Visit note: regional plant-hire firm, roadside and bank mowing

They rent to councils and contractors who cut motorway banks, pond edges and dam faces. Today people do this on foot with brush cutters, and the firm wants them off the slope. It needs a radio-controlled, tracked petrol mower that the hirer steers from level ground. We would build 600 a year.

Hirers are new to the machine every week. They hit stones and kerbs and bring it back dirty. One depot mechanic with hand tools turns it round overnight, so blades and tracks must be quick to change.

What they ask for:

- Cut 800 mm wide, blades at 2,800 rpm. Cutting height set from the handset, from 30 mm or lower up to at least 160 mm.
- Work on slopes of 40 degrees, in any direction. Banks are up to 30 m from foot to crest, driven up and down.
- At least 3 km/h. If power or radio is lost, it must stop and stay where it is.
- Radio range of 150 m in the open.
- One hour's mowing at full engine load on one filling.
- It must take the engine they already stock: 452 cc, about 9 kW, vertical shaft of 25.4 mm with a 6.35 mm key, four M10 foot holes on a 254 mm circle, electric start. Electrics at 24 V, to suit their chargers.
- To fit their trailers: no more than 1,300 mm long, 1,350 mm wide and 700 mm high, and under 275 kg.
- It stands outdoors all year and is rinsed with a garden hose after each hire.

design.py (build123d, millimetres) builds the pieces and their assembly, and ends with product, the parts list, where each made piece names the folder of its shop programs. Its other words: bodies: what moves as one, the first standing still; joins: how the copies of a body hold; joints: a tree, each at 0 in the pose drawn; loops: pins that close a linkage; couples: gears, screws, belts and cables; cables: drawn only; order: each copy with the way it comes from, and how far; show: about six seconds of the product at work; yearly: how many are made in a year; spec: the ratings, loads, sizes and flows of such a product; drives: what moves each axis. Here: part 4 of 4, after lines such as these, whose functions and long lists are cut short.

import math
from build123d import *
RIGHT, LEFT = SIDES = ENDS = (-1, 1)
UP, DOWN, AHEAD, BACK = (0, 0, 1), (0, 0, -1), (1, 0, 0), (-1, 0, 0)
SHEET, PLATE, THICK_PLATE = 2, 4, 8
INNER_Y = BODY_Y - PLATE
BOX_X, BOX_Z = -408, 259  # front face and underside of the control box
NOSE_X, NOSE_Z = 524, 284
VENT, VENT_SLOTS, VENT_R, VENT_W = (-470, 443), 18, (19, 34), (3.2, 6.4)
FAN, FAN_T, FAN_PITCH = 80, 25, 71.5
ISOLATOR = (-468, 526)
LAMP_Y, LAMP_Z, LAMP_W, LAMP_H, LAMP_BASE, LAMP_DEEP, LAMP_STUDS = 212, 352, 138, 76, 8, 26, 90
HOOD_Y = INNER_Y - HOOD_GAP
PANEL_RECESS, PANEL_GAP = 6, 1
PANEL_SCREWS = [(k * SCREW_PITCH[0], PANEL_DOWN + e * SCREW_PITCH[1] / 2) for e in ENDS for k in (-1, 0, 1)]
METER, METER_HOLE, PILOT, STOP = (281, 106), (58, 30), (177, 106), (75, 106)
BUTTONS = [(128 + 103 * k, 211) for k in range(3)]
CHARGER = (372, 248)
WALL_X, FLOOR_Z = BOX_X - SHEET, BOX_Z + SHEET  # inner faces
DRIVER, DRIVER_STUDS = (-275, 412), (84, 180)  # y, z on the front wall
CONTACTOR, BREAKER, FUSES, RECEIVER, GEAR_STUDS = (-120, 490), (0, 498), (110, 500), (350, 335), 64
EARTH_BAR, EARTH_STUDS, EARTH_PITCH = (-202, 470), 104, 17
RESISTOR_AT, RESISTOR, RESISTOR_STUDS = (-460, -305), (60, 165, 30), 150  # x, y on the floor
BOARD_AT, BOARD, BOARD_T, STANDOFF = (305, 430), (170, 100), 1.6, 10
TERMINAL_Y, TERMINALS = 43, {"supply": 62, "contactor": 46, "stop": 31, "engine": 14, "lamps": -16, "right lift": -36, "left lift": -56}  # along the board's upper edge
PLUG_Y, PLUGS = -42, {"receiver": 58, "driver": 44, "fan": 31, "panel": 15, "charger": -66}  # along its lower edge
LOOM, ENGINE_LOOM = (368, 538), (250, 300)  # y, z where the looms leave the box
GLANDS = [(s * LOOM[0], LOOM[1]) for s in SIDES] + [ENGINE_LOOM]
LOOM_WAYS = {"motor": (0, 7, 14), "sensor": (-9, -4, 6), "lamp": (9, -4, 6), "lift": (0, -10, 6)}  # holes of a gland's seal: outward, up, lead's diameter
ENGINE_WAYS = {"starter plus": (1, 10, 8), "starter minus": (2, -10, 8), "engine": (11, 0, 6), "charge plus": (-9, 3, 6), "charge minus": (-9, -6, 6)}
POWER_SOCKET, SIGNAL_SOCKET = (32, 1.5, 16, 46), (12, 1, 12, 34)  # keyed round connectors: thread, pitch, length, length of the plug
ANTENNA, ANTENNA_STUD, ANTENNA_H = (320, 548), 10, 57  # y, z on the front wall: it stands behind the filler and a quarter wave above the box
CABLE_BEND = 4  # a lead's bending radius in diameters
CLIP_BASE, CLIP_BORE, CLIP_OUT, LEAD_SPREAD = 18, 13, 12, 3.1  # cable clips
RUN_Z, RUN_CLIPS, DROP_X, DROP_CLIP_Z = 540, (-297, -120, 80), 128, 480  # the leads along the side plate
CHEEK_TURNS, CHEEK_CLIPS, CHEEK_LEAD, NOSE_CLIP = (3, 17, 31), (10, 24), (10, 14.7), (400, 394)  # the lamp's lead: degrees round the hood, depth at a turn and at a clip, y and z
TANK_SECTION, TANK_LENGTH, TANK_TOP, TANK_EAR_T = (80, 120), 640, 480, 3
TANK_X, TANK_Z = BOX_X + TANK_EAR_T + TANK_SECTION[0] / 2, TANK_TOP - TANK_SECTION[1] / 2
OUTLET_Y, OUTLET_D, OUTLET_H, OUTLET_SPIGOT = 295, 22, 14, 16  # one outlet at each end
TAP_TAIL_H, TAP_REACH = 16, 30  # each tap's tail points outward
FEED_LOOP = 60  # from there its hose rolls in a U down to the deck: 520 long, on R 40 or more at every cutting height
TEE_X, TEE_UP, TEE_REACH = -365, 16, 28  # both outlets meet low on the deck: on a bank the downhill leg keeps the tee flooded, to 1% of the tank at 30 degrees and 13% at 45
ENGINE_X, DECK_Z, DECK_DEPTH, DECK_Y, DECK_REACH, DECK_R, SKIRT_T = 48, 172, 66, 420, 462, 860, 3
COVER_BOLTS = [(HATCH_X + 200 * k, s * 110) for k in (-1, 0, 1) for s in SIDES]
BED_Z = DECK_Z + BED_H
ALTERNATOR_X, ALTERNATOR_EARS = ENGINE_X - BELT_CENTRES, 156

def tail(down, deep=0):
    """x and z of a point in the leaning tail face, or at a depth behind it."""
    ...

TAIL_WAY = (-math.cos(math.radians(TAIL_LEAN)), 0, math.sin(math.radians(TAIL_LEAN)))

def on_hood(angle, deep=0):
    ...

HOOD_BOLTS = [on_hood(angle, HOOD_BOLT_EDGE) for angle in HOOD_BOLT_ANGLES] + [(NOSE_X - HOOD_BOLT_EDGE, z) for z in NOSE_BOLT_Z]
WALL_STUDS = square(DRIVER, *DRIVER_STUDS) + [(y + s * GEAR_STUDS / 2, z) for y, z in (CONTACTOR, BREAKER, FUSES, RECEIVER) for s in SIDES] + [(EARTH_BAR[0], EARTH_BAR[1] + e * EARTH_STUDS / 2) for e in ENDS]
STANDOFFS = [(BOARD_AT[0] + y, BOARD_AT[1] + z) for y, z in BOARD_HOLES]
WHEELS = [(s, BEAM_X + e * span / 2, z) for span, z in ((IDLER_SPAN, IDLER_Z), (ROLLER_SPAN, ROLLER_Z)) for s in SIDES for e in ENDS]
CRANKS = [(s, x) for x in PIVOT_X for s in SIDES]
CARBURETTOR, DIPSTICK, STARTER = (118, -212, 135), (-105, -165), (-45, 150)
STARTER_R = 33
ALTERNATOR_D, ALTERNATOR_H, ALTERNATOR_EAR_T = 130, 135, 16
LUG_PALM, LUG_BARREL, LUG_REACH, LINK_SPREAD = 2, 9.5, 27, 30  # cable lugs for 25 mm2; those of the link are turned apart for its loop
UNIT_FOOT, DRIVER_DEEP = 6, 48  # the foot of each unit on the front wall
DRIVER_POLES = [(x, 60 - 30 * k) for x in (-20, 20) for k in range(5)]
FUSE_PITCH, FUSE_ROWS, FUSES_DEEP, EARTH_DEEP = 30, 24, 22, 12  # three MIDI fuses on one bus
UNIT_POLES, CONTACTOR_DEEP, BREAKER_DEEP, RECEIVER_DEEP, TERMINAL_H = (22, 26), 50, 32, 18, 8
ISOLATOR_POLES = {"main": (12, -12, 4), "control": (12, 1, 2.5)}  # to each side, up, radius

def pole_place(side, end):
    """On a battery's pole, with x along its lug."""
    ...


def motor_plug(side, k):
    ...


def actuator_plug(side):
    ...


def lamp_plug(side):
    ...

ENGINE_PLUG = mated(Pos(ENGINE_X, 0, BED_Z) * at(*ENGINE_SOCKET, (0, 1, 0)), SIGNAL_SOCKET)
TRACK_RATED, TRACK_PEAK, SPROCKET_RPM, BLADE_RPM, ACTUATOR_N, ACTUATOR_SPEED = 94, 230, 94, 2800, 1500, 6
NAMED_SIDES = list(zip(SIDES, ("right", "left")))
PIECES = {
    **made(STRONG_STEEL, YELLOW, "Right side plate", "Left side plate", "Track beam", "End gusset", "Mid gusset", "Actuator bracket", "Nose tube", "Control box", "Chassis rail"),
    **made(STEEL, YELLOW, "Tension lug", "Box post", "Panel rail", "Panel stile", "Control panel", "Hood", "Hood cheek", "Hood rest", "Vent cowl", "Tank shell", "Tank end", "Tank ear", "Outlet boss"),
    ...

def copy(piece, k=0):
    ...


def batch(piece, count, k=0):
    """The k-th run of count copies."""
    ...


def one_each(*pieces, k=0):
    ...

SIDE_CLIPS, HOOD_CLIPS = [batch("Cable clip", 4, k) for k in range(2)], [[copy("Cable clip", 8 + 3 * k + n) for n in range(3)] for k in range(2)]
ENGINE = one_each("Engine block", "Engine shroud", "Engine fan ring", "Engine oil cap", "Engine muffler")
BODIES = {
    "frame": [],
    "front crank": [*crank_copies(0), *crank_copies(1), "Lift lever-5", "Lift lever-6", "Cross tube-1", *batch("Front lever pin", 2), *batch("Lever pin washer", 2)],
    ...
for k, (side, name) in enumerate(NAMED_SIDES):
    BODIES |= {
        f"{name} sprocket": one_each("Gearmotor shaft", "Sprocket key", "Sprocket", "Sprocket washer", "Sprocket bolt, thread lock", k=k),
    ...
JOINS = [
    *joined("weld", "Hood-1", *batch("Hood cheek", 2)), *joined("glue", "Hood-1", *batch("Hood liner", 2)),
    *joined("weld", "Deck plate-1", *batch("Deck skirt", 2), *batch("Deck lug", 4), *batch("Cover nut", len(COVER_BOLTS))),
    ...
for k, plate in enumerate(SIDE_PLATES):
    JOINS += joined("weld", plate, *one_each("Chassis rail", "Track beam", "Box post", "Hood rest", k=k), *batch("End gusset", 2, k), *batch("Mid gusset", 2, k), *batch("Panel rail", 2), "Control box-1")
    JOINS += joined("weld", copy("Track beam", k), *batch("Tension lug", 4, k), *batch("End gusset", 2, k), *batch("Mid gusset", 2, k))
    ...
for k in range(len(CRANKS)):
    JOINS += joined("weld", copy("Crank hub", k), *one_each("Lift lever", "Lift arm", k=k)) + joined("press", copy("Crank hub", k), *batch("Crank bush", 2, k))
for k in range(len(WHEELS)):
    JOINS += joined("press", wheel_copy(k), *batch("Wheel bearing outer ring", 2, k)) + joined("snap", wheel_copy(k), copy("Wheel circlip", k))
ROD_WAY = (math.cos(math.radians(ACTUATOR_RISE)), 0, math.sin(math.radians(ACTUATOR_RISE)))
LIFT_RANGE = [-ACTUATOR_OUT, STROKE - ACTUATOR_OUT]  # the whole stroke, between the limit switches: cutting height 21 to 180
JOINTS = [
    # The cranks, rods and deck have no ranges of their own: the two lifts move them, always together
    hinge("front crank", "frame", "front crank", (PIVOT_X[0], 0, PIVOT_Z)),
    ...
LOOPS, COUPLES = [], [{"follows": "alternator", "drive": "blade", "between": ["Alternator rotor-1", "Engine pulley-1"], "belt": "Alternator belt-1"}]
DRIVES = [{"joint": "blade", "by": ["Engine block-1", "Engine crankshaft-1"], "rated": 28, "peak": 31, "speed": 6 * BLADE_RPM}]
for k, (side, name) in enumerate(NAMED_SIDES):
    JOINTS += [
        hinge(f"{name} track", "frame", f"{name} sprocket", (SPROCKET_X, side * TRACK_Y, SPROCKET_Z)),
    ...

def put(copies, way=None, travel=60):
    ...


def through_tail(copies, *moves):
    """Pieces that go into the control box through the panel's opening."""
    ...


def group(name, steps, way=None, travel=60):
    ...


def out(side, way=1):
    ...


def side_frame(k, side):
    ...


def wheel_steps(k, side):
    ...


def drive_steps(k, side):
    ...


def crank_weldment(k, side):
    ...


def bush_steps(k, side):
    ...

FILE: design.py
def linkage_steps(k, side):
    ends = [(k, AHEAD), (k + 2, BACK)]
    steps = [
        put(one_each("Actuator housing", "Actuator cap", "Actuator rod", k=k), UP, 60),
        put(copy("Actuator pin", k), out(side)), put(copy("Actuator pin nut", k), out(side, -1), 20), put(copy("Actuator plug", k), [-part for part in ROD_WAY], 15),
        *group(f"tie rod {k + 1}", [put(copy("Tie rod", k)), *[put(names, way, 30) for n, way in ends for names in (copy("Tie rod nut", n), one_each("Rod end", "Rod end ball", k=n))]], out(side, -1), 30),
        put([copy("Tie spacer", n) for n, _ in ends], DOWN, 20), put(copy("Lever pin washer", k), out(side), 30),
    ]
    return steps + [put(one_each("Front lever pin", "Rear lever pin", k=k), out(side), 80), put([copy("Lever pin nut", n) for n, _ in ends], out(side, -1), 20)]


INSIDE_PANEL = tuple(-part for part in TAIL_WAY)
ORDER = [
    *group("right side", side_frame(0, RIGHT)),
    *group("box", [
        put("Control box-1"), put(batch("Panel rail", 2), out(LEFT), 880), put(batch("Wall stud", len(WALL_STUDS)) + batch("Board standoff", len(STANDOFFS)), AHEAD, 20),
        put(batch("Tank stud", 4), BACK, 20), put(batch("Floor stud", 2), DOWN, 20)], out(LEFT)),
    put("Nose tube-1", out(LEFT)), *group("left side", side_frame(1, LEFT), out(LEFT)),
    put(batch("Box post", 2), TAIL_WAY), put(batch("Panel stile", 2), TAIL_WAY),
    *[step for k, (side, _, _) in enumerate(WHEELS) for step in wheel_steps(k, side)],
    *[step for k, side in enumerate(SIDES) for step in drive_steps(k, side)],
    *group("front crank", [
        put("Cross tube-1"), *[step for k, side in enumerate(SIDES) for step in group(f"fork {k + 1}", crank_weldment(k, side), out(side))],
        *bush_steps(0, RIGHT), *bush_steps(1, LEFT)], UP, 320),
    *[step for k, side in enumerate(SIDES, 2) for step in group(f"rear crank {k - 1}", crank_weldment(k, side) + bush_steps(k, side), out(side, -1), 100)],
    *[put(copy("Pivot stud", k), out(side, -1), 96) for k, (side, _) in enumerate(CRANKS)],
    *[put(one_each("Front pivot bolt", "Rear pivot bolt", k=k), out(side), 55) for k, side in enumerate(SIDES)],

    *group("cutter deck", [
        put("Deck plate-1"), put("Deck skirt-1", AHEAD), put("Deck skirt-2", BACK), put(batch("Deck lug", 4) + batch("Cover nut", len(COVER_BOLTS)), UP), put("Fuel tee-1", UP), put("Tee bolt-1", DOWN),
        *group("power unit", [
            put("Engine bed-1"), put([*ENGINE, "Engine crankshaft-1"], UP, 100), put(batch("Engine bolt", 4), DOWN), put("Engine plug-1", out(LEFT), 20),
            put(["Alternator housing-1", "Alternator rotor-1"], UP), put(batch("Alternator bolt", 2), DOWN), put(batch("Alternator nut", 2), UP, 16),
            put("Crankshaft key-1", AHEAD, 12), put("Engine pulley-1", DOWN, 80), {"put": ["Alternator belt-1"], "in_place": "wound"}], UP, 80),  # the belt is endless: rolled on with the alternator slid in
        put(batch("Bed bolt", 6), DOWN), put(batch("Bed nut", 6), UP, 16), put("Belt cover-1", DOWN), put(batch("Cover bolt", len(COVER_BOLTS)), DOWN), put("Blade hub-1", DOWN),
        *group("blade carrier", [put("Blade carrier-1"), put(batch("Swing blade", 2), DOWN), put(batch("Blade bolt", 2), DOWN), put(batch("Blade nut", 2), UP)], DOWN),
        put("Straight blade-1", DOWN), put("Centre washer-1", DOWN), put("Centre bolt-1", DOWN), put(batch("Carrier bolt", 4), DOWN)], DOWN, 480),
    *[put(copy(piece, k), out(side, way), travel) for k, (side, _) in enumerate(CRANKS) for piece, way, travel in (("Deck pin", 1, 36), ("Deck pin washer", -1, 15))],
    put(batch("Deck split pin", 4), UP, 25),
    *[step for k, side in enumerate(SIDES) for step in linkage_steps(k, side)],
    *[{"put": [name], "in_place": "wound"} for name in batch("Rubber track", 2)],  # endless: levered on with the idlers run in
    *[put(SIDE_CLIPS[k], out(side, -1), 8) for k, side in enumerate(SIDES)],
    {"put": ["Engine gland-1"], "path": [[16, 0, 0], [0, 0, 300]]},
    {"group": "tank", "steps": [
        put("Tank shell-1"), *[put(copy("Tank end", k), out(side)) for k, side in enumerate(SIDES)], put(batch("Tank ear", 2), BACK),
        put("Filler neck-1", UP), put(batch("Outlet boss", 2), DOWN), put(batch("Fuel tap", 2), DOWN), put("Fuel cap-1", UP)]},
    {"put": ["@tank"], "path": [[15, 0, 0], [0, 0, 300]]}, put(batch("Tank nut", 4), AHEAD, 14),
    {"put": batch("Loom gland", 2), "path": [[16, 0, 0], [0, 0, 100]]}, put("Antenna-1", AHEAD, 11),
    *[through_tail(copy("Gland nut", k), (-16, 0, 0), (0, -y / 10, BOARD_AT[1] - z)) for k, (y, z) in enumerate(GLANDS)], through_tail("Antenna nut-1", (-16, 0, 0), (0, 0, -50)),
    through_tail("Fan-1", (0, 45, 0)), put(batch("Fan screw", 4), out(RIGHT)), through_tail(batch("Fan nut", 4), (0, 25, 0)),
    put("Air filter-1", out(LEFT)), put(batch("Filter screw", 4), out(LEFT)), through_tail(batch("Filter nut", 4), (0, -45, 0)),
    through_tail("Isolator switch-1", (0, -75, 0), (0, 0, -40)), put("Isolator nut-1", out(LEFT)),
    *[put(names, out(side)) for k, side in enumerate(SIDES) for names in (copy("Vent cowl", k), batch("Cowl screw, thread lock", 2, k))],
    through_tail("Brake resistor-1", (0, 0, 55)), through_tail(batch("Floor nut", 2), (0, 0, 60)),
    {"group": "strap", "steps": [put("Battery strap-1"), put("Battery pad-1", DOWN, 200)]},
    *[through_tail(name, (-10, 0, 0), (0, 0, 50)) for name in ("Battery mat-1", *batch("Battery", 2), "@strap")], put(batch("Strap bolt", 2), DOWN), through_tail(batch("Strap nut", 2), (0, 0, 60)),
    through_tail(batch("Pole lug", 4), (0, 0, 12)), through_tail(batch("Pole bolt", 4), (0, 0, 24)),
    through_tail(["Circuit breaker-1", "Fuse block-1", "Earth bar-1"], (-20, 0, 0), (0, 0, -9)), through_tail(one_each("Motor driver", "Contactor", "Radio receiver", "Main board")), through_tail(batch("Wall nut", len(WALL_STUDS)) + batch("Board screw", len(STANDOFFS))),
    *group("panel", [
        put("Control panel-1"), put("Panel seal-1", INSIDE_PANEL), put(["Voltmeter-1", "Voltmeter display-1"], TAIL_WAY), put(["Pilot lamp-1", "Pilot lamp lens-1"], TAIL_WAY),
        put(["Emergency stop body-1", "Emergency stop head-1"], TAIL_WAY), put(batch("Push button", 3), TAIL_WAY), put("Charging socket-1", TAIL_WAY),
        put(["Pilot lamp nut-1", "Emergency stop nut-1", *batch("Push button nut", 3), "Charging socket nut-1"], INSIDE_PANEL), put("Emergency stop contacts-1", INSIDE_PANEL)], TAIL_WAY, 80),
    put(batch("Panel screw, thread lock", len(PANEL_SCREWS)), TAIL_WAY),
    *group("hood", [
        put("Hood-1"), *[step for k, side in enumerate(SIDES) for step in group(f"cheek {k + 1}", [put(copy("Hood cheek", k)), put(batch("Hood nut", len(HOOD_BOLTS), k), out(side, -1), 10)], out(side))],
        put(batch("Hood liner", 2), DOWN), *[put(HOOD_CLIPS[k][:-1], out(side, -1), 20) for k, side in enumerate(SIDES)], put([clips[-1] for clips in HOOD_CLIPS], BACK, 20),
        *[put(one_each("Lamp base", "Lamp surround", "Lamp lens", k=k), AHEAD) for k in range(2)], put(batch("Lamp nut", 4) + batch("Lamp plug", 2), BACK, 20)], UP, 320),
    *[put(batch("Hood bolt", len(HOOD_BOLTS), k), out(side)) for k, side in enumerate(SIDES)],
]


def cable(d, colour, *corners):
    """A lead that runs straight from corner to corner and rounds each; a corner is x, y, z and, where it moves, its body."""
    runs = [Vector(b[:3]) - Vector(a[:3]) for a, b in zip(corners, corners[1:])]
    bends = [0, *[CABLE_BEND * d * max(0.6, math.tan(math.radians(a.get_angle(b) / 2))) for a, b in zip(runs, runs[1:])], 0]
    through = []
    for k, run in enumerate(runs):
        room = max(run.length, bends[k] + bends[k + 1] + 2)
        start, end = [corner[3] if len(corner) > 3 else "frame" for corner in corners[k:k + 2]]
        for share in (bends[k] / room, 1 - bends[k + 1] / room)[:1 + (start == end)]:  # between two bodies it hangs in one free loop
            through.append([start, list(Vector(corners[k][:3]) + run * share), list(run.normalized())])
    return {"d": d, "finish": f"{colour} rubber", "through": through}


def lead_in(point, way, length, *body):
    """The last two corners of a lead that comes to a terminal from the side that it faces."""
    return [(*(Vector(point) + Vector(way) * length), *body), (*point, *body)]


def lead_out(*terminal):
    return lead_in(*terminal)[::-1]


def pole(unit_at, deep, across, up, length=36):
    return (WALL_X - deep - TERMINAL_H, unit_at[0] + across * UNIT_POLES[0] / 2, unit_at[1] + up * UNIT_POLES[1] / 2), BACK, length


def driver_pole(side, row, length=40):
    x, y = DRIVER_POLES[row + 5 * (side == RIGHT)]
    return (WALL_X - DRIVER_DEEP - TERMINAL_H, DRIVER[0] - x, DRIVER[1] + y), BACK, length


def terminal(name, length, shift=0):
    return (WALL_X + SHEET - STANDOFF - BOARD_T - 4, BOARD_AT[0] - TERMINALS[name] - shift, BOARD_AT[1] + TERMINAL_Y + 4), UP, length


def plug(name, length, shift=0):
    return (WALL_X + SHEET - STANDOFF - BOARD_T - 7, BOARD_AT[0] - PLUGS[name] - shift, BOARD_AT[1] + PLUG_Y), BACK, length


def battery_pole(side, end, length):
    barrel = Plane(pole_place(side, end) * Pos(LUG_REACH, 0, LUG_BARREL / 2 + 0.5))
    return tuple(barrel.origin), tuple(barrel.x_dir), length


def fuse_pole(across, row, length):
    """Row 1 is the 200 A fuse, 0 the 30 A and -1 the 80 A; their common bus is on the right."""
    return (WALL_X - FUSES_DEEP - TERMINAL_H, FUSES[0] + across * FUSE_PITCH / 2, FUSES[1] + row * FUSE_ROWS), BACK, length


def earth_pole(row, length):
    return (WALL_X - EARTH_DEEP - TERMINAL_H, EARTH_BAR[0], EARTH_BAR[1] + row * EARTH_PITCH), BACK, length


def resistor_pole(side, length):
    """The winding's leads leave at the right end, the thermal switch's at the left."""
    return (RESISTOR_AT[0], RESISTOR_AT[1] + side * 50, FLOOR_Z + RESISTOR[2]), UP, length


def isolator_pole(name, end, length):
    across, up, _ = ISOLATOR_POLES[name]
    return (ISOLATOR[0] + end * across, INNER_Y - 44, ISOLATOR[1] + up), out(RIGHT), length


def behind(place, deep, across=0, down=0, length=16):
    x, z = tail(place[1] + down, PANEL_RECESS + deep)
    return (x, place[0] + across, z), INSIDE_PANEL, length


def plug_tail(place, size, length, *body):
    tail_end = Plane(place * Pos(0, 0, size[3] - size[2] + 4))
    return lead_in(tuple(tail_end.origin), tuple(tail_end.z_dir), length, *body)


def loom_way(side, name, inside, outside):
    across, up, _ = LOOM_WAYS[name]
    return [(x, side * (LOOM[0] + across), LOOM[1] + up) for x in (WALL_X - inside, BOX_X + outside)]


def engine_way(name, inside, outside):
    across, up, _ = ENGINE_WAYS[name]
    return [(x, ENGINE_LOOM[0] + across, ENGINE_LOOM[1] + up) for x in (WALL_X - inside, BOX_X + outside)]


def lift_lead(side):
    y, z = side * (INNER_Y - CLIP_OUT), RUN_Z - LEAD_SPREAD
    return [*loom_way(side, "lift", 40, 46), (-325, y, z), (DROP_X, y, z), (DROP_X, y, 430), *plug_tail(actuator_plug(side), SIGNAL_SOCKET, 44, f"{dict(NAMED_SIDES)[side]} actuator")]


def lamp_lead(side):
    along_plate = [(x, side * (INNER_Y - CLIP_OUT), RUN_Z + LEAD_SPREAD) for x in (-330, 138)]
    along_cheek = [(x, side * (HOOD_Y - PLATE - CLIP_OUT), z) for x, z in (on_hood(angle, CHEEK_LEAD[0]) for angle in CHEEK_TURNS)]
    in_nose = [(NOSE_X - SHEET - CLIP_OUT, side * y, z) for y, z in ((NOSE_CLIP[0], 436), (NOSE_CLIP[0], LAMP_Z), (320, LAMP_Z))]
    return [*loom_way(side, "lamp", 56, 46), *along_plate, *along_cheek, *in_nose, (452, side * 270, LAMP_Z), *plug_tail(lamp_plug(side), SIGNAL_SOCKET, 34)]


def along_deck(name):
    """From the low gland, with slack for the lift, along the deck to the starter."""
    across, up, _ = ENGINE_WAYS[name]
    return [(x, y + across, DECK_Z + 28 + up, "deck") for x, y in ((-290, 225), (-100, 250))]


def starter_pole(high):
    return lead_in((ENGINE_X + STARTER[0], STARTER[1] + STARTER_R, BED_Z + high), out(LEFT), 55, "deck")


def alternator_lead(side):
    top = (ALTERNATOR_X, side * 25, BED_Z + ALTERNATOR_H + 14)
    return [(-308, 110 + 8 * side, 305), (-275, 84 + 8 * side, 440, "deck"), *lead_in(top, UP, 60 - 12 * side, "deck")]


def tee_tail(way, length):
    return lead_in(tuple(Vector(TEE_X, 0, DECK_Z + TEE_UP) + Vector(way) * TEE_REACH), way, length, "deck")


def feed_hose(side):
    tail_y = OUTLET_Y + TAP_REACH
    tap = (TANK_X, side * tail_y, TANK_Z - TANK_SECTION[1] / 2 - OUTLET_H - TAP_TAIL_H)
    return [*lead_out(tap, out(side), FEED_LOOP), *tee_tail(out(side), tail_y + FEED_LOOP - TEE_REACH)]


# Supply rails
#   24 V battery: two 12 V 20 Ah in series by a flexible link; plus to the fuse block and minus to the earth bar, 25 mm2, one lug a pole.
#   Charge: alternator 28 V, 54 A; 10 mm2 to the 80 A fuse, on the battery's side of the isolator: it never loses its battery, and it feeds nothing past an open isolator.
#   24 V drive: 200 A fuse, isolator's main pole, breaker 150 A, contactor 250 A, motor driver; 25 mm2. 2 x 50 A at rated torque; 2 x 123 A at peak, which the driver ends after 5 s.
#   24 V control: 30 A fuse, isolator's second pole, main board; 2.5 mm2, and the same back to the earth bar. There F1 (10 A) feeds lift, lamps and starter solenoid, and F2 (3 A) the controller, its relays and the contactor.
#   5 V logic: converter on the main board, 0.3 A.  Opening the isolator drops K5, which earths the magneto: the engine stops.
# Loads and inputs
#   Track motors: the driver's two bridges, 3 x 10 mm2 each.  Their Hall sensors and brakes: the driver's inputs and brake outputs, 7 x 0.5 mm2 each.
#   Brake resistor: the driver's chopper, from 29.5 V; 37 A takes the 1100 W of a 45 degree descent at full speed; 2 x 6 mm2.  Its thermal switch: the driver's input, 2 x 0.5 mm2; when it opens, the driver stops on the brakes.
#   Lift actuators: reversing relays K1 and K2, 2 x 1 mm2 each; 2.5 A each, and 4 A at most when starting or jammed; their limit switches are inside.
#   Starter: 16 mm2 from the breaker's input; its solenoid from K4, the magneto's stop wire from K5, 3 x 1 mm2.
#   Lamps: K3, 2 x 0.75 mm2 each.  Fan, voltmeter, pilot lamp and buttons: the board's plugs.
#   Charging socket: F3 (10 A) on the main board, 3 x 1 mm2; from there through the isolator's second pole and the 30 A fuse. The charger's plug bridges the third pole to minus, and the board then keeps K1, K2, K4, K5 and K6 without current.
#   Emergency stop: one NC contact feeds K1, K2, K4, K5 and K6; the other lies between K6 and the contactor's coil, which returns to the board's earth; the NO contact earths the magneto itself. The brakes close without current.
#   Receiver: S.BUS to the board, which gives the driver two servo pulses.  The board's plugs have 2 (fan), 3 (receiver), 4 (driver), 5 (charger) and 6 poles (panel): none fits another's socket.
# In the box, leads end in crimped lugs, ferrules or plugs; they are drawn to the terminal's face
CABLES = [
    cable(10, "black", *lead_out(*battery_pole(RIGHT, 1, 84)), *lead_in(*battery_pole(LEFT, -1, 82))),
    cable(10, "red", *lead_out(*battery_pole(LEFT, 1, 54)), *lead_in(*fuse_pole(-1, -1, 68))),
    cable(10, "black", *lead_out(*battery_pole(RIGHT, -1, 50)), *lead_in(*earth_pole(2, 74))),
    cable(10, "red", *lead_out(*fuse_pole(1, 1, 32)), (-524, 198, 528), *lead_in(*isolator_pole("main", 1, 130))),
    cable(10, "red", *lead_out(*isolator_pole("main", -1, 114)), (-524, 178, 514), *lead_in(*pole(BREAKER, BREAKER_DEEP, 1, 1, 36))),
    cable(10, "red", *lead_out(*pole(BREAKER, BREAKER_DEEP, -1, 1, 80)), *lead_in(*pole(CONTACTOR, CONTACTOR_DEEP, 1, 1, 62))),
    cable(10, "red", *lead_out(*pole(CONTACTOR, CONTACTOR_DEEP, -1, 1, 56)), *lead_in(*driver_pole(LEFT, 0, 58))),
    cable(10, "black", *lead_out(*earth_pole(1, 24)), (-494, -246, 556), *lead_in(*driver_pole(RIGHT, 0, 50))),
    cable(4, "red", *lead_out(*fuse_pole(1, 0, 18)), (-466, 166, 536), *lead_in(*isolator_pole("control", 1, 42))),
    cable(4, "red", *lead_out(*isolator_pole("control", -1, 116)), *lead_in(*terminal("supply", 38, 2.5))),
    cable(4, "black", *lead_out(*earth_pole(0, 45)), (-470, -100, 456), (-470, 190, 456), (-450, 236, 492), *lead_in(*terminal("supply", 20, -2.5))),
    cable(4, "black", *lead_out(*terminal("contactor", 24, 2.5)), (-460, 200, 492), *lead_in(*behind(STOP, 47, 0, 12))),
    cable(4, "black", *lead_out(*behind(STOP, 47, 0, -12)), (-474, 20, 472), (-490, -50, 472), *lead_in(*pole(CONTACTOR, CONTACTOR_DEEP, 1, -1, 22))),
    cable(4, "black", *lead_out(*pole(CONTACTOR, CONTACTOR_DEEP, -1, -1, 40)), (-500, -60, 498), (-454, 200, 512), *lead_in(*terminal("contactor", 30, -2.5))),
    cable(4, "black", *lead_out(*terminal("stop", 16)), (-436, 224, 544), *lead_in(*behind(STOP, 47, 10))),
    cable(4, "black", *lead_out(*terminal("engine", 20, 5)), (-470, 200, 496), *lead_in(*behind(STOP, 47, -10, 0, 24))),
    cable(8, "black", *lead_out(*driver_pole(RIGHT, 4, 36)), (-502, -360, 342), *lead_in(*resistor_pole(RIGHT, 16))),
    cable(3, "black", *lead_out(*driver_pole(RIGHT, 1, 60)), (-526, -276, 340), *lead_in(*resistor_pole(LEFT, 20))),
    cable(14, "black", *lead_out(*driver_pole(RIGHT, 2, 48)), (-534, -LOOM[0], 476), *loom_way(RIGHT, "motor", 98, 72), (-260, -124, 448), *plug_tail(motor_plug(RIGHT, 0), POWER_SOCKET, 60)),
    cable(6, "black", *lead_out(*driver_pole(RIGHT, 3, 40)), (-516, -390, 428), *loom_way(RIGHT, "sensor", 64, 48), (-292, -182, 470), (-276, -170, 370), *plug_tail(motor_plug(RIGHT, 1), SIGNAL_SOCKET, 28)),
    cable(14, "black", *lead_out(*driver_pole(LEFT, 2, 82)), (-522, -110, 478), (-506, 0, 538), *loom_way(LEFT, "motor", 70, 88), (-334, LOOM[0], 314), (-360, 146, 334), *plug_tail(motor_plug(LEFT, 0), POWER_SOCKET, 66)),
    cable(6, "black", *lead_out(*driver_pole(LEFT, 3, 24)), (-506, -188, 562), (-460, 248, 550), *loom_way(LEFT, "sensor", 36, 50), (-332, 350, 368), (-324, 284, 290), (-284, 178, 286), *plug_tail(motor_plug(LEFT, 1), SIGNAL_SOCKET, 30)),
    cable(6, "black", *lead_out(*terminal("right lift", 48)), (-426, 234, 556), (-430, -240, 520), (-434, -306, 530), *lift_lead(RIGHT)),
    cable(6, "black", *lead_out(*terminal("left lift", 22)), (-412, 322, 506), (-452, 324, 532), *lift_lead(LEFT)),
    cable(6, "black", *lead_out(*terminal("lamps", 46, 2.5)), (-438, 206, 552), (-480, -240, 544), (-482, -296, 548), *lamp_lead(RIGHT)),
    cable(6, "black", *lead_out(*terminal("lamps", 28, -2.5)), (-474, 312, 496), (-484, 350, 476), *lamp_lead(LEFT)),
    cable(8, "red", *lead_out(*pole(BREAKER, BREAKER_DEEP, 1, -1, 74)), (-512, 112, 360), *engine_way("starter plus", 64, 48), *along_deck("starter plus"), *starter_pole(135)),
    cable(8, "black", *lead_out(*earth_pole(-2, 70)), (-526, -118, 386), *engine_way("starter minus", 80, 50), *along_deck("starter minus"), *starter_pole(75)),
    cable(6, "black", *lead_out(*terminal("engine", 44, -2.5)), (-470, 290, 526), (-506, 272, 406), *engine_way("engine", 82, 58), *along_deck("engine"), *plug_tail(ENGINE_PLUG, SIGNAL_SOCKET, 24, "deck")),
    cable(6, "red", *lead_out(*fuse_pole(1, -1, 20)), (-478, 200, 456), *engine_way("charge plus", 30, 80), *alternator_lead(LEFT)),
    cable(6, "black", *lead_out(*earth_pole(-1, 50)), (-532, -92, 426), (-504, 184, 326), *engine_way("charge minus", 24, 42), *alternator_lead(RIGHT)),
    cable(3, "black", *lead_out(*plug("receiver", 22)), *lead_in(*pole(RECEIVER, RECEIVER_DEEP, -1, 1, 16))),
    cable(3, "black", *lead_out(*plug("driver", 66)), (-494, 200, 352), *lead_in(*driver_pole(LEFT, 4, 28))),
    cable(3, "black", *lead_out(*plug("fan", 72)), (-496, 220, 378), (-496, -214, 376), (-454, -385, 360), *lead_in((VENT[0], FAN_T / 2 - INNER_Y, VENT[1] - FAN / 2), DOWN, 30)),
    *[cable(3, "black", *lead_out(*plug("panel", 66, 5 - 2.5 * k)), *lead_in(*behind(place, deep))) for k, (place, deep) in enumerate(((BUTTONS[0], 30), (PILOT, 30), (BUTTONS[1], 30), (METER, 22), (BUTTONS[2], 30)))],
    cable(3, "black", *lead_out(*pole(RECEIVER, RECEIVER_DEEP, 1, 1, 28)), (-464, 330, 490), *lead_in((BOX_X - ANTENNA_STUD, *ANTENNA), BACK, 46)),
    cable(6, "black", *lead_out(*plug("charger", 44)), *lead_in(*behind(CHARGER, 30, 0, 0, 30))),
    # Fuel hoses: pushed over their tails and held by spring clips; they are drawn to the tails' ends
    *[cable(10, "black", *feed_hose(side)) for side in SIDES],
    cable(10, "black", *tee_tail(UP, 44)[::-1], (-350, -90, DECK_Z + 76, "deck"), (-300, -210, DECK_Z + 24, "deck"), (60, -280, DECK_Z + 24, "deck"),
          *lead_in((ENGINE_X + CARBURETTOR[0], CARBURETTOR[1] - 42, BED_Z + CARBURETTOR[2]), out(RIGHT), 44, "deck")),
]

product = {
    "name": "Remote control tracked lawn mower",
    "yearly": 600,
    "pieces": PIECES, "bodies": BODIES, "joins": JOINS, "joints": JOINTS, "loops": LOOPS, "couples": COUPLES, "drives": DRIVES, "cables": CABLES, "order": ORDER,
    "show": [
        {"light": True, "seconds": 0.3},
        {"move": {"right lift": LIFT_RANGE[1], "left lift": LIFT_RANGE[1]}, "seconds": 0.8},
        {"move": {"right lift": -35, "left lift": -35, "blade": 720}, "seconds": 1.4},
        {"move": {"right track": 360, "left track": 360, "blade": 2160}, "seconds": 1.8, "steady": True},
        {"move": {"right track": 540, "left track": 180, "blade": 2880}, "seconds": 0.9, "steady": True},
        {"move": {"right lift": 0, "left lift": 0, "blade": 3600}, "seconds": 0.9},
    ],
    "spec": {"grams": 250000, "size": [1155, 1204, 605], "volts": 24, "watts": 2200, "rpm": BLADE_RPM, "use": "vehicle, outdoor"},
}
